**Product:** single-axis bench soldering robot that lowers a soldering iron and feeds solder wire to its tip

**Who and why**
- For small cable, plug and board workshops. Both hands hold the work and a foot starts the cycle.
- Sold and serviced by dealers. They must reach fuses, connectors and heater without taking the housing off.

**Volume and cost**
- 400 a year
- Production cost at most €650, for a list price near €1,900

**Size and mass**
- At most 320 mm wide, 470 mm deep and 400 mm high, with 100 mm more behind for plugs
- At most 15 kg

**Performance**
- Tip travel at least 70 mm, at 60 mm/s
- Tip presses on the joint with at most 15 N, also with 0.3 kg of extra brackets on the iron
- Joints on flat work, and 10 mm higher on plugs
- Tip set from 200 to 550 °C
- Wire fed at up to 50 mm/s. 1.0 mm as delivered, 0.5 to 1.6 mm with changed parts

**Loads**
- A hand leaning on the work support: 100 N
- Fume hose pushed into place: 30 N

**Must fit**
- Mains 220 V, at most 280 W, through an IEC 60320 C14 inlet. No compressed air
- Solder reels of 750 g: 62 mm across, 60 mm high, 20 mm bore
- Users' fixtures, held by M4 screws at 18 mm pitch
- Workshop fume duct, 75 mm

**Environment and safety**
- Indoor bench, 10 to 40 °C, flux smoke
- Touchable housing metal earthed
- One switch cuts heat and motion. The hot iron must not drop when power fails

**Design reasoning**

## What the brief turns into

The moving parts weigh about 0.65 kg, plus 0.3 kg of brackets: 9 N. The joint may see only 15 N, yet a motor that can just lift 9 N presses down with 18 N, weight included. The iron therefore needs its own spring. Smoke and heat rise exactly where a guide would like to sit.

## Where the axis and the needle go

| Question | Options | Decision |
|---|---|---|
| Lifting the head | Belt on a 20-tooth, 2 mm pulley; ball screw; trapezoidal screw with 4 mm lead | On the belt, 9 N × 6.4 mm = 57 N·mm turns the unpowered motor, above the usual detent of about 20, so it needs a brake. On a 4 mm lead it is 9 × 4/2π = 5.7 N·mm, even without friction. A ball screw holds too, but costs more for precision that a solder joint doesn't need. **Trapezoidal screw.** |
| Place of the drive | Column right behind the iron; inside the housing, with an arm through a slot | The column has a short reach, but stands in the smoke and takes the room of needle and nozzle. **Inside**, with the iron 111 mm in front of the screw. |
| Solder needle | On the head; on the base | On the head, its tube flexes 80 mm each cycle and its mass rides on the iron's spring. **On the base**, dipping only at the end of the stroke. |
| Housing | Moulded; sheet metal | A €20,000 mould adds €50 to each machine in the first year, 8% of the cost aim. **Sheet metal.** |

## The lift

A 42 mm stepper of 0.4 N·m turns the screw. At 60 mm/s it runs at 15 rev/s. I rate the axis at 100 N running and 200 N peak; the work needs under 30 N, for tip and needle springs together.

A milled upright, 10 mm thick, carries the whole drive. Closed seats 1 mm deep locate motor bracket and bearing block, so motor and screw line up without adjustment. Two 686 bearings hold the screw both ways. The carriage runs on an MGN12H guide for 80 mm between rubber buffers. Steel pins allow 0.5 mm more; at the bottom the head clears the fume nozzle by only about 1 mm, so it can't go lower.

The controller lowers the head only while the pedal is held. When it is let go, the wire stops and the head lifts at once. If a tap started the whole cycle, the iron would come down for up to 70/60 = 1.2 s with no foot to call it back. After a power cut nothing moves until the pedal is pressed anew. The head then first lifts to its home sensor, for without an encoder the controller has lost its height, and a hand may still be under the iron.

## A tip that lands softly

The head has two layers with an MGN9C guide between them and 5 mm of give. The spring rate is 79,300 × 0.55⁴/(8 × 3.95³ × 11) = 1.34 N/mm. Compressed by 2 to 7 mm, and with 2.3 N of floating weight, it presses with 5.0 to 11.7 N. Brackets add 2.9 N. A thumb screw sets the resting height.

The iron slides in a split clamp, 15.5 mm down and 13 mm up. As first set, the tip stops 12 mm above the work rest, for plugs. For flat work the iron goes 15 mm down and the needle tilts 10°.

## Keeping 550 °C away from the guide

The iron is a chain of stainless tubes. A threaded heat break, necked to a 1 mm wall beside each shoulder, separates the hot neck from the clamped barrel. I estimate 74 °C at the head at worst, against 80 °C for the guide; this must be measured, and above 80 °C the heat break must become longer. The heater plugs in from below, so a dealer changes it without touching the cord.

## Getting wire to the tip

Two geared, knurled 12 mm rollers drive the wire. The pinch spring gives 2.46 N/mm × 3 mm = 7.4 N, and the lever makes 7.4 × 33.5/24 = 10 N of it. The motor's 0.2 N·m at 6 mm radius is 33 N, so the wire slips before the motor stalls. A smaller motor would do, but using the Z motor again keeps one part number in stock, which serves the cost aim.

The needle carriage runs on two 6 mm rods. The arm pushes it down over the last 4.3 mm, and springs lift it clear for loading. With the head down, the wire meets the tip 2.5 mm above its point.

## Pieces and processes

At 400 a year, cutting and bending beat tooling for everything but the keypad. Sheet parts need bend reliefs and radii of one thickness; milled parts need rounded inside corners and few set-ups.

| Pieces | Material | Process |
|---|---|---|
| Base plate, 4 mm | S235 | laser, tap, powder coat |
| Chassis, hood, service cover, feeder tower, fume post | DC01 | laser, bend (the cover stays flat), powder coat; hood and post welded |
| Shelf | galvanised DX51D | laser, bend |
| Fume nozzle; post foot | S235 tube; S355 | saw and mill; laser |
| Striker, hat bracket, stop stand, hose ring, feeder cover, flag, bearing retainer | stainless 304 | laser, some bent |
| Upright, Z drive blocks, arm, head, needle and feeder blocks, reel bracket, work rest | 6061-T6; needle link 7075-T6 | mill, anodise |
| Reel hub, collar | 6061-T6 | turn, anodise |
| Iron's metal shell, outlet, lock nut, lock and pressure screws | stainless 303 | turn, some milled |
| Thumb screw, lever handle, rollers | 42CrMo4 | turn |
| Gears, inlet; spindle; washer | brass; 11SMnPb30; acetal | turn, gears hobbed |
| Springs | spring steel | coil |
| Keypad; bezel | silicone; acrylic | mould; laser |
| Boards; heat sink | FR4; 6063-T6 | etch and place; saw |

Motors, guides, screw, bearings, heater, tip, needle, switches, transformer, 24 V supply, fan, pedal and hose are bought.

## Leads, assembly and service

Mains wires lie clipped to the floor along the right wall and the front, clear of the Z drive. The iron's cord arches back and is clipped to arm and wall, with slack between for the stroke.

A red 30 mm mushroom button sits on the hood's front, above the power rocker and wired behind it. It cuts both mains poles, and with them heat and motion. The rocker alone offers a hurried hand only about 11 × 10 mm. The button leaves the iron where it stands, so the way to free a hand is to let go of the pedal. It is turned back only with the rocker off, so that the rocker's 16 A contacts, not its own 3 A ones, close on the surge of transformer and supply.

The Z drive is built aside and bolted down, followed by transformer, supply, shelf and boards. The feeder slides in from the left, then arm, head and iron go on. The hood is lowered unwired, and its leads are pushed on through a window in the right wall. That window later gives the dealer fuse, plugs and lead screw.

## Check against the brief

- **Size:** met. The plate is 285 × 420 mm, the reel reaches 14 mm and the iron's plug and cord about 62 mm behind it, and the cord loop tops out near 360 mm.
- **Mass:** met, 13 kg.
- **Travel and speed:** met, 80 mm at 60 mm/s.
- **Press force:** not yet safely met; to be changed and tested. With brackets and at full give it is 14.6 N by calculation, and the guide's friction comes on top. The 0.4 N left is too little for that and the spring's tolerance, so before release the float spring must become softer or its 5 mm of give shorter.
- **Joint heights:** met, from the rest's surface to 12 mm above it.
- **200 to 550 °C:** to be tested, with head and cord temperatures.
- **Wire:** 50 mm/s met at 480°/s. For other sizes, rollers, outlet, tube and needle are changed; the sets for 0.5 to 1.6 mm aren't in the model yet and have still to be drawn.
- **Leaning hand:** met. The rest stands inside the feet, and a 150 mm strip of plate sees about 14 MPa; S235 yields at 235.
- **Hose push:** met by calculation. Bending (30 × 104 mm) and twist (30 × 48 mm) together give the post about 90 MPa; DC01 yields at 140 or more.
- **Power:** met by calculation. 160 VA for heat and 75 W/0.87 for the rest make about 246 W, which leaves 34 W for the transformer's loss, usually about 20 W at this size.
- **Inlet, reel, fixture pitch, duct, no air:** met, with a C14 inlet, 19.7 mm spigots in the reel's 20 mm bore, M4 threads 18 mm apart, a socket narrowing from 78 to 74 mm for the duct, and electric drives only.
- **Smoke capture, 40 °C room:** to be tested.
- **Earthing, one switch:** met in the layout; earth test on each machine. To be tested: that the mushroom button still cuts both poles after it has often been turned back with the rocker on.
- **No drop at power loss:** met by calculation at rest; to be tested with the power cut during a descent.
- **Service access:** met for heater and mains fuse; to be tried by hand for the board's fuse and the plugs farthest from the window.
- **Cost:** not costed; prices of bought parts and shop hours must be added up against the €650 before release. Sheet metal, the plain screw and the shared motor serve it.

One weak spot I don't accept:

- The work area is open, so the protection of fingers is missed. Stall detection limits crash damage but doesn't protect them, and pedal and mushroom button help only once someone has seen the danger. A plain screen won't do: a gap that lets a 10 mm plug under it also lets a fingertip in, and the hands hold the work close to the joint. Still to be worked out, and tried with users' plugs and fixtures, are how the work is held with the fingers out of the iron's path, and the guard's gap and its distance from the tip. The model below has no guard, and no machine may be sold without one.

Weak spots I accept, the first only once its crash load is tested:

- A crash at 200 N puts 200 × 111 = 22 N·m and 200 × 86 = 17 N·m on a runner good for about 36 N·m in either direction. Together they exceed it by about a tenth, so I set the controller's stall threshold at 100 N, where they take about 55% of it. That it trips so early must be tested, and stays open until then; if it doesn't, the motor's current must be cut until a crash stays under 180 N.
- Nothing measures wire slip.

design.py (build123d, millimetres) builds the pieces and their assembly, and ends with product, the parts list, where each made piece names the folder of its shop programs. Part 1 of 4:

FILE: design.py
"""Single-axis bench soldering robot: a stepper lowers a sprung iron, a second one feeds solder wire to its tip."""
import math

from build123d import *


UP, DOWN, LEFT, RIGHT, FRONT, BACK = (0, 0, 1), (0, 0, -1), (-1, 0, 0), (1, 0, 0), (0, -1, 0), (0, 1, 0)

# Metric screws
PITCH = {2: 0.4, 2.5: 0.45, 3: 0.5, 4: 0.7, 5: 0.8, 6: 1}
CLEAR = {2: 2.4, 2.5: 2.9, 3: 3.4, 4: 4.5, 5: 5.5}
COUNTERBORE = {2: 4.2, 3: 6, 4: 7.5}
CAP_HEAD = {2: (3.8, 1.5), 2.5: (4.5, 2), 3: (5.5, 2.5), 4: (7, 3), 5: (8.5, 4)}  # ISO 4762: head, key
BUTTON_HEAD = {3: (5.7, 1.65, 2), 4: (7.6, 2.2, 2.5)}  # ISO 7380: head, height, key
CLINCH = {3: (4.2, 6.3, 1.5), 4: (5.4, 7.9, 2)}  # hole, body, height
WASHER_T = 0.5
KEY_DEPTH, KEY_PLAY, LEAD_IN = 1, 0.06, 0.3  # locating grooves and the mouths of seats

# Sheet gauges; every inside bend radius is one thickness
SHEET, BRACKET_T, POST_T, COVER_T = 1.2, 1.5, 2, 1

# Base plate
BASE_W, BASE_D, BASE_T, BASE_R = 285, 420, 4, 5
FOOT_D, FOOT_H, FOOT_INSET, FOOT_WEB = 28, 14, 19, 6
DECK = FOOT_H + BASE_T
FLOOR = DECK + SHEET
FEET = [(x, y) for x in (FOOT_INSET, BASE_W - FOOT_INSET) for y in (FOOT_INSET, BASE_D - FOOT_INSET)]
IRON_X, IRON_Y = 102, 89
GRID_X, GRID_PITCH = 50, 18
GRID = [(GRID_X + i * GRID_PITCH, IRON_Y + (j - 1.5) * GRID_PITCH) for i in range(4) for j in range(4)]
HOSE_TIES = [(10, 159), (10, 397)]
TIE_WEB, CLIP_W, CLIP_REACH, CLIP_WALL, CLIP_BORE, LOOM_BORE = 2, 8, 9, 1.4, 5.2, 7.4  # the small clip bites the iron's cord

# Housing, from its front left corner on the deck
HOUSE = Vector(134, 131, DECK)
HOUSE_W, HOUSE_D, HOUSE_H, KINK_H, LEAN = 142, BASE_D - HOUSE.Y, 187, 59, 20
BROW_Y = (HOUSE_H - KINK_H) * math.tan(math.radians(LEAN))
SILL, HOOD_GAP = 8, 0.3
TAB_W, TAB_L, TAB_HOLE, LEFT_TABS, RIGHT_TABS = 15, 14, 8.5, (20, 120, 245), (20,)  # no tab comes down where wires lie
HOOD_SCREWS = [(HOUSE.X + x, HOUSE.Y + y) for x, tabs in ((TAB_HOLE, LEFT_TABS), (HOUSE_W - TAB_HOLE, RIGHT_TABS)) for y in tabs]
REAR_FLANGE, SIDE_SCREW = 15, (HOUSE_D - 8, 121)
WALL_TIE = (242, 177)
HOOD_EARTH, COVER_EARTH, STUD_L, TAB_REACH, TAB_SPREAD = (265, 70), (222, 122), 8, 15, 60
SERVICE_Y, SERVICE_Z, SERVICE_LAP = (20, 245), (30, 168), 14  # window in the right wall for plugs, fuse and grease
ARM_SLOT, MOTOR_SLOT = (11, 165), (46, 78)  # open below, so that the hood lifts off past arm and feed motor
SWITCH_Z, HEATER_SWITCH_X, TOGGLE_X, POWER_SWITCH_X = 20, 39, 67, 99
HEATER_CUT, POWER_CUT, TOGGLE_HOLE, TOGGLE_NUT = (19.2, 12.9), (28, 13), 6.2, (11, 1.6)
VENT, VENT_SLOT, VENT_PITCH, VENT_ROWS = (93, 143), (16, 2.2), (18, 4), 13
FAN, FAN_T, FAN_PITCH = 60, 15, 50
PEDAL_SOCKET, IRON_SOCKET, SOCKET_D = (112, 92), (88, 92), 16  # GX16
INLET, INLET_CUT = (105, 33), (27, 31)  # IEC 60320 C14 with fuse drawer
INLET_DEPTH, INLET_PINS = 17, [(-7, -3), (7, -3), (0, -7)]
POWER_DEPTH, POWER_TAGS, POWER_RIB = 16, [(x, y) for x in (-6, 6) for y in (-4, 4)], 1.2  # 4.8 blades lie flat, with a rib between the poles
TAG_L, TOGGLE_TAGS, SOCKET_DEPTH, PLUG_L = 6, 4.7, 14, 34
MUSHROOM, MUSHROOM_DEPTH, MUSHROOM_TAGS = (108, 43), 22, [(x, y) for x in (-4.5, 4.5) for y in (-4, 4)]  # shares hole and nut with the sockets

# Sloping panel: x across from its middle, y up the slope from the kink, z outward
PANEL = Plane((HOUSE_W / 2, 0, KINK_H), RIGHT, (0, -math.cos(math.radians(LEAN)), math.sin(math.radians(LEAN))))
KEY_W, KEY_H, KEY_PROUD, KEY_PITCH, KEYS_Y = 17, 11, 0.8, (23, 16), 26
KEYS = [(i * KEY_PITCH[0], j * KEY_PITCH[1]) for j in (0.5, -0.5) for i in (-1, 0, 1)]
MAT, MAT_T, TACT_H, KEY_RELIEF = (70, 33), 1, 5, (5, 0.2)  # the relief takes up 0.1 of the mould and 0.1 of the switch
MAT_FEET = [(x, y) for x in (-32.5, 32.5) for y in (-14, 14)] + [(s * KEY_PITCH[0] / 2, 0) for s in (-1, 1)]
DISPLAY_Y, BEZEL, BEZEL_T, WINDOW = 83, (57, 52), 1, (45, 35)
BOARD_T, BOARD_HOLE, BOARD_INSET = 1.6, 3.2, 4.5
PANEL_BOARD, PANEL_BOARD_Y, PANEL_STANDOFF = (78, 114), 57, MAT_T + TACT_H
PANEL_POSTS = [(x, y) for x in (-34.5, 34.5) for y in (-52, -9, 52)]
PANEL_PLUG = (0, -4)

# Z drive, from the screw's axis on the chassis floor
DRIVE = Vector(188, 200, FLOOR)
Z_DOWN, Z_UP, LEAD = 70, 10, 4
MOTOR_W, MOTOR_L, MOTOR_PITCH, PILOT_D, SHAFT_D, SHAFT_L, SHAFT_FLAT = 42, 38, 31, 22, 5, 20, 2  # NEMA 17
MOTOR_HOLES = [(i * MOTOR_PITCH / 2, j * MOTOR_PITCH / 2) for i in (-1, 1) for j in (-1, 1)]
MOTOR_PLUG = (27, -33.5)
UPRIGHT_X, UPRIGHT_Y, UPRIGHT_T, UPRIGHT_H = (-52, 26), 22, 10, 181
UPRIGHT_FEET, UPRIGHT_SINK, SEAT_EAR = (-41, -12, 17), 4.5, 4.4
BRACKET_Z, BRACKET_H, BRACKET_SCREWS = 39, 8, (-9, 9)
COUPLING_Z, COUPLING_D, COUPLING_L, COUPLING_SETS, SET_L = 50, 16, 20, (3.5, 16.5), 4
BEARING_BORE, BEARING_D, BEARING_W, BEARING_RING, BEARING_WEB = 6, 13, 5, 8.2, 1  # 686
BLOCK_Z, BLOCK_W, BLOCK_H, BLOCK_SCREWS = 74, 22, 2 * BEARING_W + BEARING_WEB, (-6, 6)
BLOCK_NOSE, BLOCK_THROAT, RETAINER_SCREWS = 15, 11.2, [(0, -10.5), (0, 10.5)]
SCREW_D, SCREW_L, SCREW_TAIL, SCREW_END_D, SCREW_FLAT, LOCKNUT_H = 8, 98, 24, 4, 1.6, 2.5
NUT_Z, NUT_FLANGE, NUT_BODY, NUT_PCD = 157, (22, 3.5), (10.2, 15), 16
NUT_HOLES = [(NUT_PCD / 2 * math.cos(math.radians(a)), NUT_PCD / 2 * math.sin(math.radians(a))) for a in range(45, 360, 90)]
MGN12 = dict(w=12, h=8, length=145, pitch=25, holes=6, screw=3, sink=4.5, block=(27, 45.4), top=13, under=3, pattern=(20, 20), thread=3.5)
RAIL_X, RUNNER_Z = -37, 127
RAIL_Z = RUNNER_Z + (Z_UP - Z_DOWN) / 2
BUFFER_D, BUFFER_H, BUFFER_X = 8, 11, RAIL_X + 11
BUFFER_ZS = [RAIL_Z + s * (Z_UP + Z_DOWN + MGN12["block"][1] + BUFFER_D) / 2 for s in (-1, 1)]
DOWEL_D, DOWEL_L, DOWEL_X, OVERRUN = 5, 20, RAIL_X - 9.5, 0.5  # steel pins end an overrun before the head meets nozzle or needle unit
DOWEL_ZS = [RAIL_Z + s * ((Z_UP + Z_DOWN + MGN12["block"][1] + DOWEL_D) / 2 + OVERRUN) for s in (-1, 1)]
CARRIAGE_W, CARRIAGE_T, CARRIAGE_ARM, CARRIAGE_END, CARRIAGE_SINK = 28, 20, 8, 12, 3
CARRIAGE_SEAT = NUT_Z + NUT_FLANGE[1] - RUNNER_Z
SPACER_W, SPACER_H, SPACER_T, ARM_SCREW_ZS = 9, 46, 7, (-17, 17)
FLAG_SCREWS, FLAG_REACH = (-2.2, 2.2), 17.5
SENSOR_X, SENSOR_Z, SENSOR_PITCH, SENSOR_T = CARRIAGE_END + BRACKET_T / 2, 176, 19, 3
SHELF_SCREW_XS, SHELF_SCREW_Z = (-18, 18), 94

# Arm, from its left face midway between its two screws
ARM_T = 6
ARM = DRIVE + (RAIL_X - CARRIAGE_W / 2 + 2 * KEY_DEPTH - SPACER_T - ARM_T, 0, RUNNER_Z)
ARM_BACK, ARM_LEG, ARM_THROAT, ARM_FRONT = 12.5, -20, -49, -76
ARM_FOOT, ARM_KNEE, ARM_BEAM, ARM_TOP = -26, 6, 74, 112
ARM_TIE = (5, 86)
STRIKER_W, STRIKER_L, STRIKER_H, STRIKER_Z, STRIKER_SCREWS = 23, 22, 21, -9, [(-7, 6), (7, 6)]
PAD_D, PAD_H, PAD_NECK = 7, 1.5, 4

# Head slide, from the top of its rear face behind the iron
HEAD = Vector(IRON_X, 126, ARM.Z + ARM_TOP + 21)
HEAD_W, HEAD_H, HEAD_WAIST, HEAD_TOE = 38, 70, 47, 20
CROSS_T, CROSS_H, CROSS_Z = 6, ARM_TOP - ARM_BEAM, ARM.Z + (ARM_TOP + ARM_BEAM) / 2 - HEAD.Z
CROSS_SCREWS, CROSS_END_ZS = [(x, z) for x in (-14, 14) for z in (9, -5)], (-14.5, 14.5)
SLIDE_T, SLIDE_GAP, TABLE_T, FLOAT = 8, 0.5, 11.5, 5
TABLE_Y = -SLIDE_T - SLIDE_GAP
MGN9 = dict(w=9, h=6.5, length=35, pitch=20, holes=2, screw=3, sink=3.5, block=(20, 28.9), top=10, under=2, pattern=(15, 10), thread=3)
GUIDE_X, GUIDE_Z, GUIDE_SEAT, SLIDER_Z = 1, -41, 1.5, -43.5
TABLE_POCKET = MGN9["top"] - GUIDE_SEAT - SLIDE_GAP
THUMB_X, THUMB_Y, THUMB_L, THUMB_KNOB, LOCK_NUT = -7, -11.5, 23, (8, 9), (10, 3)
LUG_W, LUG_TOP, LUG_T, LUG_H, TABLE_SLIP = 8, -7.5, 3, 5.5, 2.5  # the table goes on this much too low, with its spring free
SPARE_X, SPARE_ZS, SPARE_D, SPARE_DEPTH = 14, (-5, -47), 3.2, 2.5
FRONT_SPARES = [(s * SPARE_X, z) for s in (-1, 1) for z in SPARE_ZS] + [(THUMB_X, -9.5)]
REAR_TAP_ZS, REAR_SPARES, REAR_SINK = (SPARE_ZS[0], -17), [(s * x, z) for s in (-1, 1) for x, z in ((6, -17.5), (5, -64))], 6
CLAMP_W, CLAMP_H, CLAMP_Z, CLAMP_FOOT, CLAMP_RISE, CLAMP_GAP = 32, 11, -29.5, 5, 12, 0.6
CLAMP_BACK = HEAD.Y + TABLE_Y - TABLE_T - IRON_Y
CLAMP_XS, CLAMP_FOOT_SCREW, CAP_T, CAP_SINK = (-12, 12), 10.5, 10, 3
FLOAT_SPRING = dict(wire=0.55, outer=4.5, active_coils=11, free_length=16, fitted_length=14)  # 5 to 12 N on the tip with the iron's weight

# Iron, from its top; lengths count down from there
IRON = Vector(IRON_X, IRON_Y, HEAD.Z + 21)
IRON_D, IRON_L, IRON_BORE, COLLAR_D, CORD_D = 16, 148, 11, 16.5, 5.5
GLAND_D, GLAND_H, CAP_END, BARREL_END, BREAK_END, NECK_END = 11, 3.5, 29.5, 69, 77, 102
IRON_SET = (CAP_END + CLAMP_H / 2 - (IRON.Z - HEAD.Z - CLAMP_Z), BARREL_END - CLAMP_H / 2 - (IRON.Z - HEAD.Z - CLAMP_Z))  # from collar to collar in the clamp
FINE, STUB_L, STUB_TAP, STUB_RELIEF, GLAND_THREAD, BREAK_THREAD, BREAK_BORE = 1, 5, 6, (1.4, 1.5), 10, 12, 8.5  # M10 x 1 and M12 x 1
GROMMET_D, GROMMET_L, GROMMET_SEAT, GROMMET_TAIL, CORD_HOLE = 9, 4.5, 12.5, 6.8, 6.5  # the gland nut shortens the grommet by 0.5, and it bites the cord 0.3 deep
CAP_BORE, SOCKET_TOP, SOCKET_CUP, BARREL_TOP, CAP_SET, SET_GROOVE = 13, 13.5, (10, 3), 21.5, 27, (12.5, 2)
STEM_D, STEM_PLUG, PIN_CIRCLE, CONTACT = 4, 8, 5, (1, 4)  # the heater pulls out of its socket at the tip's end
NECK_D, NECK_THREAD, NECK_GROOVES, GROOVE_W, GROOVE_D = 14, 11, (84, 86.5, 89), 1, 13  # M14 x 1
FLATS_AF, FLATS_L = 14.4, 8
TIP_NUT_D, TIP_NUT_L, TIP_NUT_HEX, TIP_NUT_AF, TIP_NUT_LIP = 19, 16, 6, 16, 3.5
FLANGE_D, FLANGE_T, FLANGE_GAP = 12.6, 1.5, 0.5  # the gap lets the nut clamp through sleeve, tip and heater
SLEEVE_D, SLEEVE_BORE, SLEEVE_L, SLEEVE_VENT, SLEEVE_VENT_Z, TIP_D = 11.5, 9.5, 21.5, (7, 2.5), 13, 7

# Needle unit, from the deck midway between its rods
NEEDLE = Vector(111, DRIVE.Y, DECK)
HAT_W, HAT_H, HAT_SPAN, HAT_L, HAT_SCREW_YS = 22, 12, 61, 88, (-37.5, 37.5)
ROD_D, ROD_L, ROD_YS = 6, 36, (-22.5, 22.5)
ROD_SPIGOT = (5, 1.3)  # in reamed holes of the hat, which set the rods' pitch
BUSH_D, BUSH_L, BUSH_FLOOR = 12, 19, 2  # LM6UU
SLED_W, SLED_H, SLED_Z, SLED_BACK, SLED_NOSE, NEEDLE_DROP = 20, 19, 22, 32, 45, 5
LID_L, LID_T, LID_SCREWS, LID_SINK = 18, 5, [(-7, -6), (7, 6)], 2
PIN_D, PIN_L = 5, 35
STOP_W, STOP_X, STOP_T, STOP_REACH, STOP_SCREWS = 26, -17, 5, 26, [(-5.5, 29), (5.5, 29)]
STAND_H, STAND_FOOT, STAND_L, STAND_SCREWS = 39, 14, 44, [(-9, -17), (-9, 17)]
LINK_Y, LINK_W, LINK_T, LINK_PIVOT, LINK_PITCH, LINK_HOLE, AIM_PIN = -39, 7, 3.5, 36, 5, 3.2, (2, 8)
LINK_HOLE_ZS = [LINK_PIVOT + k * LINK_PITCH for k in range(-2, 3)]
NEEDLE_AIM = 4 * math.asin((LINK_HOLE - AIM_PIN[0]) / 4 / LINK_PITCH)  # the link tilts on its screw as far as a pin in the next hole lets it
AIM_PIN_AT = (LINK_Y + LINK_PITCH * math.sin(NEEDLE_AIM / 2), LINK_PIVOT - LINK_PITCH * math.cos(NEEDLE_AIM / 2))
NEEDLE_Z, EYE_D, SWIVEL_DROP, SWIVEL_T = 71, 12, 17, 5  # with the head down, the wire meets the tip 2.5 above its point
NEEDLE_D, NEEDLE_L, NEEDLE_GAP, NEEDLE_SOCKET, WIRE_OUT = 3.5, 76, 13, 10, 1.7  # the wire stands pulled back 10 from the tip
NEEDLE_SPRING = dict(wire=0.6, outer=7.8, active_coils=4, free_length=13, fitted_length=SLED_Z - HAT_H)

# Fume post, from its front left corner on the deck
POST = Vector(53, HOUSE.Y, DECK)
POST_H, POST_LEG, POST_W, POST_LINTEL, POST_FLANGE, POST_FOOT, SOLE_T = 128, 18, 68, 87, 12, 29, 3
POST_SCREWS, RING_SCREWS = [(11, 9), (11, 23)], [(7.5, 108), (7.5, 122)]
RING, RING_D, RING_BORE, RING_HEEL = (36, 137), 38, 26.5, (30, 102)
NOZZLE_D, NOZZLE_WALL, NOZZLE_Z, NOZZLE_TILT = 28, 1, 107, 25
NOZZLE_BACK, NOZZLE_BROW, NOZZLE_STEP, NOZZLE_L, NOZZLE_EAR, NOZZLE_NOTCH = 14, 25, 36, 51, 5, (20, 38)

# Work rest, from the middle of its left edge
REST = Vector(80, IRON_Y - GRID_PITCH, DECK)
REST_W, REST_L, REST_H, REST_FOOT, REST_T, REST_R = 31, 47, 52, 9, 10, 3
REST_SLOT, REST_RECESS, REST_SINK, REST_TOP_HOLES = (6, 14), 8, 3.5, (-16, 16)

# Feeder, from the motor's axis on the tower's face
FEED = Vector(115, 307, 64)
TOWER_Y, TOWER_TOP, TOWER_SCREWS = (-26, 40), 44, [(10, -10), (10, 24)]
BODY_Y, BODY_Z, BODY_T, BODY_H, BODY_WALLS = (-22, 37), (-20, 38), 6, 25, (3, 5)
OUTLET_LUG, TOP_LUG, BODY_SINK = (-11, 10), (-4, 5), 3.2
WIRE_D, WIRE_X, ROLLER_D = 1, -14, 12
WIRE_Z, PINCH_Z = (ROLLER_D + WIRE_D) / 2, ROLLER_D + WIRE_D
WIRE_FEED, WIRE_RUN, FEED_TURN = 100, (-13, 68), math.degrees(2 / ROLLER_D)  # FEED_TURN: degrees a mm
GEAR_MODULE, GEAR_TEETH, GEAR_W, GEAR_BORE, BACKLASH, PRESS = 0.8, 16, 4, 8, 0.04, 0.015  # contact ratio 1.26 with the wire in; pressed seats are knurled
ROLLER_X, DRIVE_ROLLER_L, PINCH_ROLLER_L, ROLLER_SET, ROLLER_BEVEL = -20.9, 14.4, 9.8, 11.6, 0.8  # the bevel clears the other roller's gear
AXLE_D, AXLE_L, AXLE_THREAD = 4, 10, 4.5
PIVOT, PIVOT_R, CHEEK_R, CHEEK_X, LEVER_Z, LEVER_PLAY, LEVER_LIFT = (24, 18), 5, 4.5, -11, (20.5, 26.5), 0.1, 2  # lifted, the rollers stand 1.8 apart and the teeth still overlap by 0.55
LEVER_END, GATE_FLOOR = BODY_Y[0] + 1, LEVER_Z[0] - 0.5  # the floor keeps the gears from jamming when no wire is in
GATE_TOP = PIVOT[1] + (PIVOT[0] - LEVER_END) * math.sin(math.radians(LEVER_LIFT)) + (LEVER_Z[1] - PIVOT[1]) * math.cos(math.radians(LEVER_LIFT))
HANDLE_X, HANDLE_L, HANDLE_D, HANDLE_THREAD = -12, 22, 4, 5
PRESSURE_Y, SPRING_SINK, PRESSURE_L, PRESSURE_KNOB, PRESSURE_PILOT = -9.5, 4, 17.5, (7.5, 9), (2.4, 2.5)
PINCH_SPRING = dict(wire=0.5, outer=3.8, active_coils=7, free_length=10, fitted_length=7)  # free, it passes under the top lug
GUIDE_D, GUIDE_NOSE, GUIDE_TUBE, INLET_HEAD = 6, 6, 4.5, (10, 5)
INLET_BORE, GUIDE_BORE, FUNNEL = 1.9, WIRE_D + 0.3, 60  # the inlet takes every wire from 0.5 to 1.6; rollers, outlet, tube and needle are changed with its size
OUTLET_AF, OUTLET_HEX, NIPPLE, TUBE_D, TUBE_SOCKET = 11, 4, (7.5, 14), 3, 26
LOCK_Y, LOCK_L, LOCK_KNOB = -15.5, 10, (6, 7)
COVER_WINDOW, COVER_FLANGES, COVER_SCREWS = (-8, 12, 1, 12.5), (5.5, 11), [(-19.5, -14), (-19.5, 32)]

# Solder reel, from its axis on the deck
SPOOL = Vector(77, 403, DECK)
SEAT_D, SEAT_T, SEAT_TAB, SEAT_SCREWS, SEAT_SINK = 33, 8, (33, 26), [(-26, -6.5), (-26, 6.5)], 4
SPINDLE_D, SPINDLE_L, SPINDLE_STUD, SPINDLE_PLAY = 8, 100, 7.5, 0.2
THRUST, HUB, SPIGOT_D, SPIGOT_L = (30, 3.5), (24, 6.5), 19.7, 6
REEL_D, REEL_H, REEL_FLANGE, REEL_BORE, REEL_CORE, WOUND_D = 62, 60, 3, 20, 24, 57
REEL_Z = SEAT_T + THRUST[1] + HUB[1]
COLLAR, COLLAR_TOP, COLLAR_GAP = (28, 7.5), (24, 6.5), 0.3

# Supplies and boards
TRANSFORMER, TRANSFORMER_FOOT = Vector(205, 328, FLOOR), 1.5
TRANSFORMER_HOLES = [(x, y) for x in (-40, 40) for y in (-36, 36)]  # EI 96
SUPPLY, SUPPLY_SIZE, SUPPLY_HOLES = Vector(201.5, 255.5, FLOOR), (99, 30, 97), [(-37, 0), (37, 0)]
SUPPLY_TERMINALS = [22 + 9.5 * k for k in range(5)]  # L, N, earth, minus, plus
TRANSFORMER_TAGS = [(x, y, 66) for y in (-45, 45) for x in (-10, 10)]
EARTH, EARTH_LUG_T, LUG_REACH, LUG_TURNS, M4_NUT = Vector(212, 392, FLOOR), 0.8, 14, (45, -45, 110, 0), (7, 3.2)
LOOM_X, REAR_CLIP_YS, FRONT_CLIP_YS, SWITCH_CLIP, LOOM_WIRE = 266.5, (345, 284), (232, 205), (204, 170), 2.4  # the mains wires lie clipped to the floor
SHELF = Vector(205, DRIVE.Y + UPRIGHT_Y + UPRIGHT_T, 122)
SHELF_W, SHELF_D, SHELF_LIP, SHELF_LEG, SHELF_FOOT = 110, 156, (64, 17), 40, 16
SHELF_FEET = [(-47, SHELF_D + 9), (-23, SHELF_D + 9)]
STANDOFF_L = 8
BOARD_Z = SHELF.Z - SHEET + STANDOFF_L
CONTROL_BOARD, CONTROL_Y, HEATER_BOARD, HEATER_Y = (110, 80), 45, (110, 62), 120
CONTROL_PLUGS = {"J1": (2, 35, -34), "J2": (4, -37, -34), "J3": (4, -37, 34), "J4": (3, -21, -34), "J5": (10, 1, -34),
                 "J6": (3, 22, -34), "J7": (2, 37, 34), "J8": (3, 24, 34), "J9": (6, 0, 34)}  # poles, x, y
HEATER_PLUGS = {"J1": (2, -37, 24), "J2": (3, 34, 24), "J3": (6, 0, -26), "J4": (2, 38, -26)}
XH, VH, VH_HOLE = (2.5, 4.9, 5.8, 9.8), (3.96, 3.9, 8.5, 16.5), 1.7  # JST: pitch, ends, depth, mated height
SINK, SINK_SIZE, SINK_BACK, SINK_FINS, SINK_FIN = (0, 15), (44, 15, 30), 5, 5, 1.6
SINK_SCREWS, FET_XS, FET_HOLE_Z, FET_T, FET_LEADS = [(-16, 2.5), (16, 2.5)], (-16.5, -5.5, 5.5, 16.5), 18, 2.7, 5.5  # TO-220, leads cranked forward
FUSE_HOLDER, FUSE_PEG = (-49, 8), 2.7

# What lies beside the machine
PEDAL, PEDAL_TURN = Vector(-129, 66, 0), -2
PEDAL_W, PEDAL_L, PEDAL_H, PEDAL_PIVOT, PEDAL_TRAVEL = 62, 104, 27, (42, 10), 3
PEDAL_GLAND, PEDAL_PLUG = 68, Vector(-74, -20, 9.5)
HOSE_D, HOSE_ROOT, HOSE_BORE, HOSE_PITCH = 25, 21.5, 19, 4.5
ADAPTER, ADAPTER_WAY, ADAPTER_D, ADAPTER_L, ADAPTER_NECK = Vector(-188, 310, 73), Vector(0.02, -0.93, 0.36).normalized(), 82, 38, 14
HOSE_PATH = [(-181, 364, 55), (-157, 388, 43), (-123, 391, 27), (-86, 352, 15), (-80, 272, 12.8), (-121, 221, 12.6), (-177, 212, 12.6), (-232, 253, 12.6),
             (-261, 338, 16), (-238, 398, 28), (-186, 430, 42), (-128, 421, 48), (-72, 366, 48), (-52, 293, 44), (-96, 235, 39), (-166, 229, 38.5),
             (-212, 268, 33), (-226, 324, 28), (-194, 358, 24), (-140, 326, 35), (-102, 283, 56)]
CUFF, CUFF_WAY = Vector(-80, 244, 68), Vector(0.35, -0.9, 0.25).normalized()
CUFF_TAPER = (26.4, 25.6)  # passes the hose ring and wedges in the nozzle


# ---------------------------------------------------------------- features

def at(point, way=UP, x=None):
    """The place at a point whose z axis points the given way."""
    return Plane(origin=Vector(point), x_dir=x, z_dir=way).location


def rect(x0, x1, y0, y1, r=0, mode=Mode.ADD):
    with Locations(((x0 + x1) / 2, (y0 + y1) / 2)):
        if r:
            RectangleRounded(abs(x1 - x0), abs(y1 - y0), r, mode=mode)
        else:
            Rectangle(abs(x1 - x0), abs(y1 - y0), mode=mode)


def outline(*corners, mode=Mode.ADD):
    """A polygon in the open sketch; a third number rounds that corner."""
    if sum(a[0] * b[1] - b[0] * a[1] for a, b in zip(corners, corners[1:] + corners[:1])) < 0:
        corners = corners[::-1]
    shape = Face(Wire.make_polygon([c[:2] for c in corners]))
    for x, y, r in (c for c in corners if len(c) == 3):
        shape = shape.fillet_2d(r, [shape.vertices().sort_by_distance((x, y, 0))[0]])
    add(shape, mode=mode)


def strip(t, *path):
    """The section of a bent sheet: the path is one face, and the metal lies on its left."""
    points = [Vector(p) for p in path]
    ways = [(b - a).normalized() for a, b in zip(points, points[1:])]
    near, far = [], []
    for p, a, b in zip(points, ways[:1] + ways, ways + ways[-1:]):
        q = p + Vector(-a.Y - b.Y, a.X + b.X) * (t / (1 + a.dot(b)))
        turn = a.cross(b).Z
        radii = [(), ()] if abs(turn) < 1e-9 else [(2 * t,), (t,)] if turn > 0 else [(t,), (2 * t,)]
        near.append((p.X, p.Y, *radii[0]))
        far.append((q.X, q.Y, *radii[1]))
    outline(*near, *far[::-1])


def across_x(x):
    """Sketch plane (y, z); it extrudes to the right."""
    return Plane.YZ.offset(x)


def across_y(y):
    """Sketch plane (x, z); it extrudes to the front."""
    return Plane.XZ.offset(-y)


def across_z(z):
    """Sketch plane (x, y); it extrudes upward."""
    return Plane.XY.offset(z)


def block(x0, x1, y0, y1, z0, z1, mode=Mode.ADD):
    with Locations(((x0 + x1) / 2, (y0 + y1) / 2, (z0 + z1) / 2)):
        Box(abs(x1 - x0), abs(y1 - y0), abs(z1 - z0), mode=mode)


def boss(way, points, d, height, mode=Mode.ADD):
    with Locations(*[at(p, way) for p in points]):
        Cylinder(d / 2, height, align=(Align.CENTER, Align.CENTER, Align.MIN), mode=mode)


def holes(way, points, d, depth):
    """Holes into the face that looks the given way."""
    boss(-Vector(way), points, d, depth, Mode.SUBTRACT)


def tapped(way, points, size, depth):
    """Blind threads, drilled three pitches deeper."""
    holes(way, points, size, depth)
    holes(way, points, size - PITCH[size], depth + 3 * PITCH[size])


def counterbored(way, points, size, sink, depth):
    holes(way, points, CLEAR[size], depth)
    holes(way, points, COUNTERBORE[size], sink)


def countersink(way, points, d, bore):
    with Locations(*[at(p, -Vector(way)) for p in points]):
        Cone(d / 2, bore / 2, (d - bore) / 2, align=(Align.CENTER, Align.CENTER, Align.MIN), mode=Mode.SUBTRACT)


def countersunk(way, points, size, depth):
    holes(way, points, CLEAR[size], depth)
    countersink(way, points, 2.24 * size, CLEAR[size])  # ISO 10642


def funnel(way, point, d, bore):
    """A lead-in too steep for the wire's end to lock in."""
    with Locations(at(point, -Vector(way))):
        Cone(d / 2, bore / 2, (d - bore) / 2 / math.tan(math.radians(FUNNEL / 2)), align=(Align.CENTER, Align.CENTER, Align.MIN), mode=Mode.SUBTRACT)


def seats(way, points, d, depth):
    """Reamed H7 holes with a lead-in."""
    holes(way, points, d, depth)
    countersink(way, points, d + 2 * LEAD_IN, d)


def turned(*profile, mode=Mode.ADD):
    """Revolves (diameter, z) corners about z."""
    with BuildSketch(Plane.XZ, mode=Mode.PRIVATE) as half:
        outline(*[(c[0] / 2, *c[1:]) for c in profile])
    revolve(half.sketch.faces(), Axis.Z, mode=mode)


def hexagon(af, z0, z1, mode=Mode.ADD):
    with BuildSketch(across_z(z0), mode=Mode.PRIVATE) as flats:
        RegularPolygon(af / 2, 6, major_radius=False)
    extrude(flats.sketch, z1 - z0, mode=mode)


def round_corners(part, axis, points, r):
    """Rounds the edges along an axis that lie nearest the points."""
    edges = part.edges().filter_by(axis)
    fillet([min(edges, key=lambda e: (e.center() - Vector(p)).length) for p in points], r)


def grid(dx, dy):
    return [(i * dx / 2, j * dy / 2) for i in (-1, 1) for j in (-1, 1)]


def plan(datum, points):
    return [(datum.X + x, datum.Y + y) for x, y in points]


def board_holes(size):
    return grid(size[0] - 2 * BOARD_INSET, size[1] - 2 * BOARD_INSET)


def rail_holes(guide):
    return [(k - (guide["holes"] - 1) / 2) * guide["pitch"] for k in range(guide["holes"])]


# Holes that several pieces share
UPRIGHT_BOLTS = plan(DRIVE, [(x, UPRIGHT_Y + UPRIGHT_T / 2) for x in UPRIGHT_FEET])
SUPPLY_BOLTS, TRANSFORMER_BOLTS, SHELF_BOLTS = plan(SUPPLY, SUPPLY_HOLES), plan(TRANSFORMER, TRANSFORMER_HOLES), plan(SHELF, SHELF_FEET)
TOWER_BOLTS, POST_BOLTS, SEAT_BOLTS = plan(FEED, TOWER_SCREWS), plan(POST, POST_SCREWS), plan(SPOOL, SEAT_SCREWS)
HAT_BOLTS, STAND_BOLTS = plan(NEEDLE, [(0, y) for y in HAT_SCREW_YS]), plan(NEEDLE + (STOP_X, 0, 0), STAND_SCREWS)
REST_BOLTS = plan(REST, [(REST_SLOT[0], s * GRID_PITCH / 2) for s in (-1, 1)])
CLIP_BOLTS = [(LOOM_X - CLIP_REACH, y) for y in REAR_CLIP_YS + FRONT_CLIP_YS] + [(SWITCH_CLIP[0], SWITCH_CLIP[1] - CLIP_REACH)]
SHELF_POSTS = [(x, y + y0) for size, y0 in ((CONTROL_BOARD, CONTROL_Y), (HEATER_BOARD, HEATER_Y)) for x, y in board_holes(size)]
UPRIGHT_SCREWS = [(x, BLOCK_Z + BLOCK_H / 2) for x in BLOCK_SCREWS] + [(x, BRACKET_Z + BRACKET_H / 2) for x in BRACKET_SCREWS]


# ---------------------------------------------------------------- base and housing

def make_base_plate():
    with BuildPart() as part:
        with BuildSketch():
            rect(0, BASE_W, 0, BASE_D, BASE_R)
        extrude(amount=BASE_T)
        holes(DOWN, FEET + GRID + SEAT_BOLTS + TRANSFORMER_BOLTS + SHELF_BOLTS + [(EARTH.X, EARTH.Y)], 4, BASE_T)
        holes(DOWN, HOSE_TIES + POST_BOLTS + HAT_BOLTS + STAND_BOLTS + CLIP_BOLTS, 3, BASE_T)
        holes(DOWN, HOOD_SCREWS + TOWER_BOLTS, CLEAR[4], BASE_T)
        holes(DOWN, UPRIGHT_BOLTS, CLEAR[5], BASE_T)
        holes(DOWN, SUPPLY_BOLTS, CLEAR[3], BASE_T)
    return part.part


def make_chassis():
    """Floor and rear wall, with two flanges that the hood is screwed to."""
    side, wall = SHEET + HOOD_GAP, 5 * SHEET
    top, heel = HOUSE_H - SHEET - 2 * HOOD_GAP, HOUSE_D - 3 * SHEET
    with BuildPart() as part:
        with BuildSketch(across_x(wall)):
            strip(SHEET, (0, 0), (HOUSE_D, 0), (HOUSE_D, top))
        extrude(amount=HOUSE_W - 2 * wall)
        with BuildSketch():
            rect(-SILL, HOUSE_W, 0, heel)
            rect(-SILL, 0, FEED.Y + TOWER_Y[0] - HOUSE.Y - 0.5, FEED.Y + TOWER_Y[1] - HOUSE.Y + 0.5, mode=Mode.SUBTRACT)
        extrude(amount=SHEET)
        with BuildSketch(across_z(wall)):
            strip(SHEET, (HOUSE_W - side, HOUSE_D - REAR_FLANGE), (HOUSE_W - side, HOUSE_D), (side, HOUSE_D), (side, HOUSE_D - REAR_FLANGE))
        extrude(amount=top - wall)
        with BuildSketch(across_y(HOUSE_D)):
            for row in range(VENT_ROWS):
                short = VENT_SLOT[0] / 2 * (row < 2 or row >= VENT_ROWS - 2)
                for column in (-1, 0, 1):
                    with Locations((VENT[0] + column * (VENT_PITCH[0] - short / 2), VENT[1] + (row - VENT_ROWS // 2) * VENT_PITCH[1])):
                        SlotOverall(VENT_SLOT[0] - short * abs(column), VENT_SLOT[1])
            with Locations(PEDAL_SOCKET, IRON_SOCKET):
                Circle(SOCKET_D / 2 + 0.1)
            with Locations(INLET):
                Rectangle(*INLET_CUT)
        extrude(amount=SHEET, mode=Mode.SUBTRACT)
        holes(LEFT, [(0, *SIDE_SCREW)], CLINCH[3][0], HOUSE_W)
        for size, bolts in ((3, SUPPLY_BOLTS + CLIP_BOLTS), (4, HOOD_SCREWS + TRANSFORMER_BOLTS + SHELF_BOLTS + [(EARTH.X, EARTH.Y), FEET[-1]]), (5, UPRIGHT_BOLTS)):
            holes(DOWN, plan(-HOUSE, bolts), CLEAR[size], SHEET)
    return part.part


def make_hood_top():
    """Front, sloping panel and roof in one strip."""
    with BuildPart() as part:
        with BuildSketch(across_x(0)):
            strip(SHEET, (HOUSE_D, HOUSE_H), (BROW_Y, HOUSE_H), (0, KINK_H), (0, SHEET))
        extrude(amount=HOUSE_W)
        with BuildSketch(PANEL):
            with Locations(*[(x, KEYS_Y + y) for x, y in KEYS]):
                RectangleRounded(KEY_W + 0.6, KEY_H + 0.6, 1.3)
            with Locations((0, DISPLAY_Y)):
                Rectangle(WINDOW[0] + 3, WINDOW[1] + 3)
        extrude(amount=-SHEET, mode=Mode.SUBTRACT)
        with BuildSketch(across_y(SHEET)):
            with Locations((HEATER_SWITCH_X, SWITCH_Z)):
                Rectangle(*HEATER_CUT)
            with Locations((POWER_SWITCH_X, SWITCH_Z)):
                Rectangle(*POWER_CUT)
            with Locations((TOGGLE_X, SWITCH_Z)):
                Circle(TOGGLE_HOLE / 2)
            with Locations(MUSHROOM):
                Circle(SOCKET_D / 2 + 0.1)
        extrude(amount=SHEET, mode=Mode.SUBTRACT)
    return part.part


def side_wall(inward, tabs):
    """What both sides share: the wall inside the hood's strip, and tabs on the floor."""
    kink, brow = KINK_H - SHEET * math.tan(math.radians(LEAN / 2)), BROW_Y + SHEET * math.tan(math.radians(45 - LEAN / 2))
    root = 4 * SHEET
    with BuildSketch(across_x(0), mode=Mode.PRIVATE) as wall:
        outline((SHEET, SHEET), (HOUSE_D, SHEET), (HOUSE_D, HOUSE_H - SHEET), (brow, HOUSE_H - SHEET, SHEET), (SHEET, kink, SHEET))
        for y in tabs:
            rect(y - TAB_L / 2 - SHEET, y + TAB_L / 2 + SHEET, 0, root, mode=Mode.SUBTRACT)
        with Locations(SIDE_SCREW):
            SlotOverall(5.5, CLEAR[3], rotation=90, mode=Mode.SUBTRACT)
    extrude(wall.sketch, inward * SHEET)
    for y in tabs:
        with BuildSketch(across_y(y + TAB_L / 2), mode=Mode.PRIVATE) as tab:
            strip(SHEET, *[(0, root), (0, SHEET), (inward * TAB_W, SHEET)][::inward])
        extrude(tab.sketch, TAB_L)
    holes(DOWN, [(inward * TAB_HOLE, y, SHEET) for y in tabs], CLINCH[4][0], SHEET)


def make_left_side():
    with BuildPart() as part:
        side_wall(1, LEFT_TABS)
        with BuildSketch(across_x(0)):
            for y, (width, height) in ((DRIVE.Y, ARM_SLOT), (FEED.Y, MOTOR_SLOT)):
                with Locations((y - HOUSE.Y, 0)):
                    RectangleRounded(width, 2 * height, 2)
            with Locations(WALL_TIE):
                Circle(CLINCH[3][0] / 2)
        extrude(amount=SHEET, mode=Mode.SUBTRACT)
    return part.part


def service_corners(grow):
    """The window's corners, moved outward; the last lies at the kink, for the front edge follows the panel."""
    front, rear, low, high = SERVICE_Y[0] - grow, SERVICE_Y[1] + grow, SERVICE_Z[0] - grow, SERVICE_Z[1] + grow
    kink = KINK_H - front * math.tan(math.radians(LEAN / 2))
    return [(front, low), (rear, low), (rear, high), (front + (high - kink) * math.tan(math.radians(LEAN)), high), (front, kink)]


SERVICE_SCREWS = service_corners(SERVICE_LAP / 2)[:4]


def make_right_side():
    with BuildPart() as part:
        side_wall(-1, RIGHT_TABS)
        with BuildSketch(across_x(0)):
            outline(*[(*p, 5) for p in service_corners(0)])
        extrude(amount=-SHEET, mode=Mode.SUBTRACT)
        holes(RIGHT, [(0, *p) for p in SERVICE_SCREWS], CLINCH[3][0], SHEET)
    return part.part


def make_service_cover():
    with BuildPart() as part:
        with BuildSketch(across_x(0)):
            outline(*[(*p, 5) for p in service_corners(SERVICE_LAP)])
        extrude(amount=SHEET)
        holes(LEFT, [(0, *p) for p in SERVICE_SCREWS], CLEAR[3], SHEET)
    return part.part


def make_bezel():
    with BuildPart() as part:
        with BuildSketch():
            RectangleRounded(*BEZEL, 1)
            Rectangle(*WINDOW, mode=Mode.SUBTRACT)
        extrude(amount=BEZEL_T)
    return part.part


def make_keypad():
    with BuildPart() as part:
        with BuildSketch():
            RectangleRounded(*MAT, 2)
        extrude(amount=-MAT_T)
        with BuildSketch():
            with Locations(*KEYS):
                RectangleRounded(KEY_W, KEY_H, 1)
        extrude(amount=SHEET + KEY_PROUD)
        fillet(part.edges().group_by(Axis.Z)[-1], 0.5)
        holes(DOWN, [(*p, -MAT_T) for p in KEYS], *KEY_RELIEF)
        with Locations(*[at((*p, -MAT_T), DOWN) for p in MAT_FEET]):
            Cone(1.6, 1.3, TACT_H, align=(Align.CENTER, Align.CENTER, Align.MIN))
    return part.part


def make_work_rest():
    with BuildPart() as part:
        with BuildSketch(across_y(REST_L / 2)):
            outline((0, 0), (REST_W, 0), (REST_W, REST_H), (REST_W - REST_T, REST_H), (REST_W - REST_T, REST_FOOT), (0, REST_FOOT))
        extrude(amount=REST_L)
        fillet(part.edges().filter_by(Axis.X).group_by(Axis.Z)[-1], REST_R)
        fillet(part.edges().filter_by(Axis.Z).group_by(Axis.X)[0], 2)
        for width, depth in ((CLEAR[4], REST_FOOT), (REST_RECESS, REST_SINK)):
            with BuildSketch(across_z(REST_FOOT)):
                with Locations(*[(sum(REST_SLOT) / 2, s * GRID_PITCH / 2) for s in (-1, 1)]):
                    SlotCenterToCenter(REST_SLOT[1] - REST_SLOT[0], width)
            extrude(amount=-depth, mode=Mode.SUBTRACT)
        tapped(UP, [(REST_W - REST_T / 2, y, REST_H) for y in REST_TOP_HOLES], 3, 6)
    return part.part


# ---------------------------------------------------------------- arm, head and iron

def make_arm():
    with BuildPart() as part:
        with BuildSketch(across_x(0)):
            outline((ARM_BACK, ARM_FOOT, 4), (ARM_BACK, ARM_TOP, 5), (ARM_FRONT, ARM_TOP), (ARM_FRONT, ARM_BEAM),
                    (ARM_THROAT, ARM_BEAM, 5.5), (ARM_LEG, ARM_KNEE, 20), (ARM_LEG, ARM_FOOT, 4))
        extrude(amount=ARM_T)
        with BuildSketch(across_x(ARM_T)):
            RectangleRounded(SPACER_W + KEY_PLAY, SPACER_H + 14, 3.2)  # keyway for the spacer
        extrude(amount=-KEY_DEPTH, mode=Mode.SUBTRACT)
        holes(LEFT, [(0, 0, z) for z in ARM_SCREW_ZS], CLEAR[4], ARM_T)
        holes(LEFT, [(0, *p) for p in STRIKER_SCREWS + [ARM_TIE]], 3, ARM_T)
        countersunk(RIGHT, [(ARM_T, HEAD.Y + CROSS_T / 2 - ARM.Y, ARM_BEAM + CROSS_H / 2 + z) for z in CROSS_END_ZS], 3, ARM_T)
    return part.part


def make_striker():
    with BuildPart() as part:
        with BuildSketch(across_y(STRIKER_W / 2)):
            strip(BRACKET_T, (-STRIKER_L, 0), (0, 0), (0, STRIKER_H))
        extrude(amount=STRIKER_W)
        fillet(part.edges().filter_by(Axis.X).group_by(Axis.Z)[-1] + part.edges().filter_by(Axis.Z).group_by(Axis.X)[0], 2)
        with BuildSketch(across_x(0)):
            with Locations(*[(y, z - STRIKER_Z - 2) for y, z in STRIKER_SCREWS]):
                SlotOverall(10, CLEAR[3], rotation=90)
            with Locations((0, STRIKER_H)):
                Circle(4)
        extrude(amount=-BRACKET_T, mode=Mode.SUBTRACT)
        holes(DOWN, [(NEEDLE.X - ARM.X, 0)], PAD_NECK, BRACKET_T)
    return part.part


def make_cross_plate():
    end = ARM.X - HEAD.X
    with BuildPart() as part:
        with BuildSketch(across_y(CROSS_T)):
            outline((-HEAD_W / 2, -CROSS_H / 2, 5), (end, -CROSS_H / 2), (end, CROSS_H / 2), (-HEAD_W / 2, CROSS_H / 2, 5))
        extrude(amount=CROSS_T)
        countersunk(BACK, [(x, CROSS_T, z) for x, z in CROSS_SCREWS], 3, CROSS_T)
        tapped(RIGHT, [(end, CROSS_T / 2, z) for z in CROSS_END_ZS], 3, 7)
    return part.part


def head_outline():
    side = [(HEAD_W / 2, 0, 1), (HEAD_W / 2, -HEAD_WAIST), (HEAD_TOE / 2, -HEAD_H)]
    outline(*side, *[(-c[0], *c[1:]) for c in side[::-1]])


def make_slide_base():
    with BuildPart() as part:
        with BuildSketch(across_y(0)):
            head_outline()
        extrude(amount=SLIDE_T)
        with BuildSketch(across_y(-SLIDE_T)):
            rect(THUMB_X - LUG_W / 2, THUMB_X + LUG_W / 2, LUG_TOP - LUG_T, LUG_TOP)  # lug between thumb screw and spring
        extrude(amount=LUG_H)
        with BuildSketch(across_y(-SLIDE_T)):
            with Locations((GUIDE_X, GUIDE_Z)):
                RectangleRounded(MGN9["w"] + KEY_PLAY, MGN9["length"] + 5, 2.2)  # rail seat
        extrude(amount=-GUIDE_SEAT, mode=Mode.SUBTRACT)
        holes(BACK, [(GUIDE_X, 0, GUIDE_Z + z) for z in rail_holes(MGN9)] + [(x, 0, CROSS_Z + z) for x, z in CROSS_SCREWS], 3, SLIDE_T)
        holes(BACK, [(s * SPARE_X, 0, z) for s in (-1, 1) for z in REAR_TAP_ZS], 3, SLIDE_T)
        holes(BACK, [(x, 0, z) for x, z in REAR_SPARES], SPARE_D, SPARE_DEPTH)  # threads and seats for optional brackets
        countersink(BACK, [(x, 0, z) for x, z in REAR_SPARES], REAR_SINK, SPARE_D)
    return part.part


def make_slide_table():
    wide, long = MGN9["block"][0] / 2 + 1, MGN9["block"][1] / 2 + 0.6
    seat, half_rail = LUG_TOP - LUG_T - FLOAT_SPRING["fitted_length"], MGN9["w"] / 2 + 0.7
    with BuildPart() as part:
        with BuildSketch(across_y(0)):
            head_outline()
        extrude(amount=TABLE_T)
        with BuildSketch(across_y(0)):  # rooms for lug, spring and rail
            rect(THUMB_X - LUG_W / 2 - 1.7, THUMB_X + LUG_W / 2 + 1.7, LUG_TOP - LUG_T - FLOAT, LUG_TOP + TABLE_SLIP + 0.2, 1.6)
            rect(THUMB_X - 2.5, THUMB_X + 2.5, seat, LUG_TOP)
            rect(THUMB_X - 3.9, GUIDE_X + half_rail, seat, seat + 4.2, 1.6)
            rect(GUIDE_X - half_rail, GUIDE_X + half_rail, GUIDE_Z - MGN9["length"] / 2 - FLOAT - 1.5, seat + 4.2, 1.6)
        extrude(amount=LUG_H, mode=Mode.SUBTRACT)
        with BuildSketch(across_y(0)):
            rect(GUIDE_X - wide, GUIDE_X + wide, SLIDER_Z - long, SLIDER_Z + long + TABLE_SLIP, 1.6)  # room for the runner
        extrude(amount=TABLE_POCKET, mode=Mode.SUBTRACT)
        countersunk(FRONT, [(GUIDE_X + x, -TABLE_T, SLIDER_Z + z) for x, z in grid(*MGN9["pattern"])], 3, TABLE_T)  # MGN9C
        holes(BACK, [(x, 0, CLAMP_Z + CLAMP_FOOT_SCREW) for x in CLAMP_XS], 3, TABLE_T)
        holes(FRONT, [(x, -TABLE_T, z) for x, z in FRONT_SPARES], SPARE_D, SPARE_DEPTH)  # locate optional brackets
        holes(UP, [(THUMB_X, THUMB_Y - TABLE_Y, 0)], 3, -LUG_TOP)
    return part.part


def make_iron_clamp():
    with BuildPart() as part:
        with BuildSketch(across_x(-CLAMP_W / 2)):
            outline((CLAMP_GAP / 2, -CLAMP_H / 2), (CLAMP_BACK, -CLAMP_H / 2), (CLAMP_BACK, CLAMP_H / 2 + CLAMP_RISE),
                    (CLAMP_BACK - CLAMP_FOOT, CLAMP_H / 2 + CLAMP_RISE), (CLAMP_BACK - CLAMP_FOOT, CLAMP_H / 2), (CLAMP_GAP / 2, CLAMP_H / 2))
        extrude(amount=CLAMP_W)
        holes(UP, [(0, 0, CLAMP_H / 2)], IRON_D, CLAMP_H)
        holes(BACK, [(x, CLAMP_BACK, CLAMP_FOOT_SCREW) for x in CLAMP_XS], CLEAR[3], CLAMP_FOOT)
        tapped(FRONT, [(x, CLAMP_GAP / 2, 0) for x in CLAMP_XS], 3, 7)
    return part.part


def make_clamp_cap():
    with BuildPart() as part:
        with BuildSketch(across_z(-CLAMP_H / 2)):
            outline((-CLAMP_W / 2, -CAP_T, 1), (CLAMP_W / 2, -CAP_T, 1), (CLAMP_W / 2, -CLAMP_GAP / 2), (-CLAMP_W / 2, -CLAMP_GAP / 2))
            Circle(IRON_D / 2, mode=Mode.SUBTRACT)
        extrude(amount=CLAMP_H)
        counterbored(FRONT, [(x, -CAP_T, 0) for x in CLAMP_XS], 3, CAP_SINK, CAP_T)
    return part.part


def stub(d, z, way):
    """A fine thread that stands on the shoulder at z, from its end to that shoulder."""
    return [(d - 1.4 * FINE, z + way * STUB_L), (d, z + way * (STUB_L - 0.7 * FINE)), (d, z)]


def groove(d, z0, z1):
    turned((d, z0), (2 * IRON_D, z0), (2 * IRON_D, z1), (d, z1), mode=Mode.SUBTRACT)


GLAND_NUT = [*stub(GLAND_THREAD, -GLAND_H, -1), (GLAND_D, -GLAND_H), (GLAND_D, -0.5), (GLAND_D - 1, 0)]
IRON_CAP = [(COLLAR_D, -CAP_END), (COLLAR_D, -GLAND_H - 1), (COLLAR_D - 2, -GLAND_H)]
BARREL = [(IRON_D - 0.6, -BARREL_END), (IRON_D, 0.3 - BARREL_END), (IRON_D, -CAP_END), (CAP_BORE - 0.05, -CAP_END), (CAP_BORE - 0.05, -BARREL_TOP - LEAD_IN),
          (CAP_BORE - 0.05 - 2 * LEAD_IN, -BARREL_TOP)]
HEAT_BREAK = [*stub(BREAK_THREAD, -BREAK_END, -1), (COLLAR_D, -BREAK_END), (COLLAR_D, -BARREL_END), *stub(BREAK_THREAD, -BARREL_END, 1)[::-1]]
NECK = [(NECK_D - 1.2, -NECK_END), (NECK_D, 0.6 - NECK_END), (NECK_D, -BREAK_END)]

def make_gland_nut():
    """Knurled on its collar."""
    with BuildPart() as part:
        add(round_piece(GLAND_NUT, GROMMET_TAIL))
        groove(GLAND_THREAD - STUB_RELIEF[0], -GLAND_H, -GLAND_H - STUB_RELIEF[1])
    return part.part


def make_iron_cap():
    with BuildPart() as part:
        add(round_piece(IRON_CAP, CORD_HOLE))
        holes(UP, [(0, 0, -GLAND_H)], GROMMET_D, GROMMET_SEAT - GLAND_H)
        holes(UP, [(0, 0, -GLAND_H)], GLAND_THREAD, STUB_TAP)
        holes(DOWN, [(0, 0, -CAP_END)], CAP_BORE, CAP_END - SOCKET_TOP)
        holes(FRONT, [(0, -COLLAR_D / 2, -CAP_SET)], 2, COLLAR_D / 2)
    return part.part


def make_iron_barrel():
    with BuildPart() as part:
        add(round_piece(BARREL, IRON_BORE))
        groove(SET_GROOVE[0], SET_GROOVE[1] / 2 - CAP_SET, -SET_GROOVE[1] / 2 - CAP_SET)  # the cap's screw bears in it
        holes(DOWN, [(0, 0, -BARREL_END)], BREAK_THREAD, STUB_TAP)
        for s in (-1, 1):
            block(-IRON_D, IRON_D, s * FLATS_AF / 2, s * IRON_D, -BARREL_END, FLATS_L - BARREL_END, Mode.SUBTRACT)
    return part.part


def make_heat_break():
    """A thin-walled stainless nipple between the hot neck and the clamped barrel; it bears the tip's highest setting."""
    with BuildPart() as part:
        add(round_piece(HEAT_BREAK, BREAK_BORE))
        for z, way in ((-BARREL_END, 1), (-BREAK_END, -1)):
            groove(BREAK_THREAD - STUB_RELIEF[0], z, z + way * STUB_RELIEF[1])
    return part.part


def make_iron_neck():
    with BuildPart() as part:
        add(round_piece(NECK, IRON_BORE))
        holes(UP, [(0, 0, -BREAK_END)], BREAK_THREAD, STUB_TAP)
        for z in NECK_GROOVES:
            groove(GROOVE_D, -z, -z - GROOVE_W)
    return part.part


TIP_NUT = [(TIP_NUT_AF - 1, 0), (TIP_NUT_AF, 0.5), (TIP_NUT_AF, TIP_NUT_LIP), (TIP_NUT_D - 1, TIP_NUT_LIP), (TIP_NUT_D, TIP_NUT_LIP + 0.5)]


def make_tip_nut():
    """Knurled on its largest diameter."""
    with BuildPart() as part:
        turned((0, 0), *TIP_NUT, (TIP_NUT_D, TIP_NUT_L - TIP_NUT_HEX), (0, TIP_NUT_L - TIP_NUT_HEX))
        hexagon(TIP_NUT_AF, TIP_NUT_L - TIP_NUT_HEX, TIP_NUT_L)
        holes(UP, [(0, 0, TIP_NUT_L)], NECK_D, TIP_NUT_L - TIP_NUT_LIP)
        holes(DOWN, [(0, 0)], SLEEVE_D + 0.2, TIP_NUT_LIP)
    return part.part


SLEEVE = [(SLEEVE_D - 1, -SLEEVE_L), (SLEEVE_D, 0.5 - SLEEVE_L), (SLEEVE_D, -FLANGE_T), (FLANGE_D, -FLANGE_T), (FLANGE_D, 0)]


def make_tip_sleeve():
    with BuildPart() as part:
        turned((TIP_D + 0.2, -SLEEVE_L), *SLEEVE, (SLEEVE_BORE, 0), (SLEEVE_BORE, FLANGE_T - SLEEVE_L), (TIP_D + 0.2, FLANGE_T - SLEEVE_L))
        for plane in (across_x(0), across_y(0)):
            with BuildSketch(plane):
                with Locations((0, -SLEEVE_VENT_Z)):
                    SlotOverall(*SLEEVE_VENT, rotation=90)
            extrude(amount=SLEEVE_D, both=True, mode=Mode.SUBTRACT)
    return part.part


def knob_profile(size, length, knob):
    """A knurled screw from its tip to the top of its knob; z = 0 under the knob."""
    d, h = knob
    return [(size - 0.8, -length), (size, 0.4 - length), (size, 0), (d - 1, 0), (d, 0.5), (d, h - 0.5), (d - 1, h)]


THUMB_SCREW, LOCK_SCREW = knob_profile(3, THUMB_L, THUMB_KNOB), knob_profile(3, LOCK_L, LOCK_KNOB)
PRESSURE_SCREW = [(PRESSURE_PILOT[0], -PRESSURE_L - PRESSURE_PILOT[1]), (PRESSURE_PILOT[0], -PRESSURE_L), *knob_profile(4, PRESSURE_L, PRESSURE_KNOB)]


def disc_profile(d, h, lead=LEAD_IN):
    return [(d - 2 * lead, 0), (d, lead), (d, h - lead), (d - 2 * lead, h)]


def round_piece(profile, bore=0):
    with BuildPart() as part:
        turned((bore, profile[0][1]), *profile, (bore, profile[-1][1]))
    return part.part


def make_thumb_screw():
    return round_piece(THUMB_SCREW)


def make_lock_screw():
    return round_piece(LOCK_SCREW)


def make_pressure_screw():
    return round_piece(PRESSURE_SCREW)


def make_lock_nut():
    return round_piece(disc_profile(*LOCK_NUT), 3)


# ---------------------------------------------------------------- needle unit

def make_hat_bracket():
    leg, top = HAT_SPAN / 2 - BRACKET_T, HAT_H - BRACKET_T
    with BuildPart() as part:
        with BuildSketch(across_x(-HAT_W / 2)):
            strip(BRACKET_T, (-HAT_L / 2, 0), (-leg, 0), (-leg, top), (leg, top), (leg, 0), (HAT_L / 2, 0))
        extrude(amount=HAT_W)
        round_corners(part, Axis.Z, grid(HAT_W, HAT_L), 3)
        with BuildSketch():
            with Locations(*[(0, y) for y in HAT_SCREW_YS]):
                SlotOverall(14, CLEAR[3])
        extrude(amount=BRACKET_T, mode=Mode.SUBTRACT)
        holes(UP, [(0, y, HAT_H) for y in ROD_YS], ROD_SPIGOT[0], BRACKET_T)
    return part.part


def make_needle_carriage():
    with BuildPart() as part:
        with BuildSketch():
            rect(-SLED_W / 2, SLED_W / 2, -SLED_NOSE, SLED_BACK, 1)
        extrude(amount=SLED_H + LID_T)
        block(-SLED_W, SLED_W, -SLED_BACK, SLED_BACK, SLED_H, SLED_H + LID_T, Mode.SUBTRACT)
        seats(UP, [(0, y, SLED_H) for y in ROD_YS], BUSH_D, SLED_H - BUSH_FLOOR)
        holes(DOWN, [(0, y) for y in ROD_YS], ROD_D + 0.4, BUSH_FLOOR)
        seats(UP, [(0, 0, SLED_H)], PIN_D, SLED_H)
        tapped(UP, [(x, y0 + y, SLED_H) for y0 in ROD_YS for x, y in LID_SCREWS], 2, 6)
        tapped(LEFT, [(-SLED_W / 2, LINK_Y, LINK_PIVOT - SLED_Z)], 3, 7)
        holes(LEFT, [(-SLED_W / 2, AIM_PIN_AT[0], AIM_PIN_AT[1] - SLED_Z)], AIM_PIN[0], AIM_PIN[1] - LINK_T + 0.5)
    return part.part


def make_bushing_cap():
    with BuildPart() as part:
        with BuildSketch():
            RectangleRounded(SLED_W, LID_L, 2)
        extrude(amount=LID_T)
        holes(DOWN, [(0, 0)], BUSH_D + 0.2, BUSH_FLOOR + BUSH_L - SLED_H)
        holes(DOWN, [(0, 0)], ROD_D + 0.4, LID_T)
        counterbored(UP, [(x, y, LID_T) for x, y in LID_SCREWS], 2, LID_SINK, LID_T)
    return part.part


def make_stop_stand():
    with BuildPart() as part:
        with BuildSketch(across_y(STOP_W / 2)):
            strip(BRACKET_T, (-STAND_FOOT, 0), (0, 0), (0, STAND_H))
        extrude(amount=STOP_W)
        fillet(part.edges().filter_by(Axis.X).group_by(Axis.Z)[-1], 2)
        with BuildSketch():
            rect(-STAND_FOOT, -4, -STAND_L / 2, STAND_L / 2, 2)
        extrude(amount=BRACKET_T)
        holes(DOWN, STAND_SCREWS, CLEAR[3], BRACKET_T)
        with BuildSketch(across_x(0)):
            with Locations(*STOP_SCREWS):
                SlotOverall(11, CLEAR[3], rotation=90)
        extrude(amount=-BRACKET_T, mode=Mode.SUBTRACT)
    return part.part
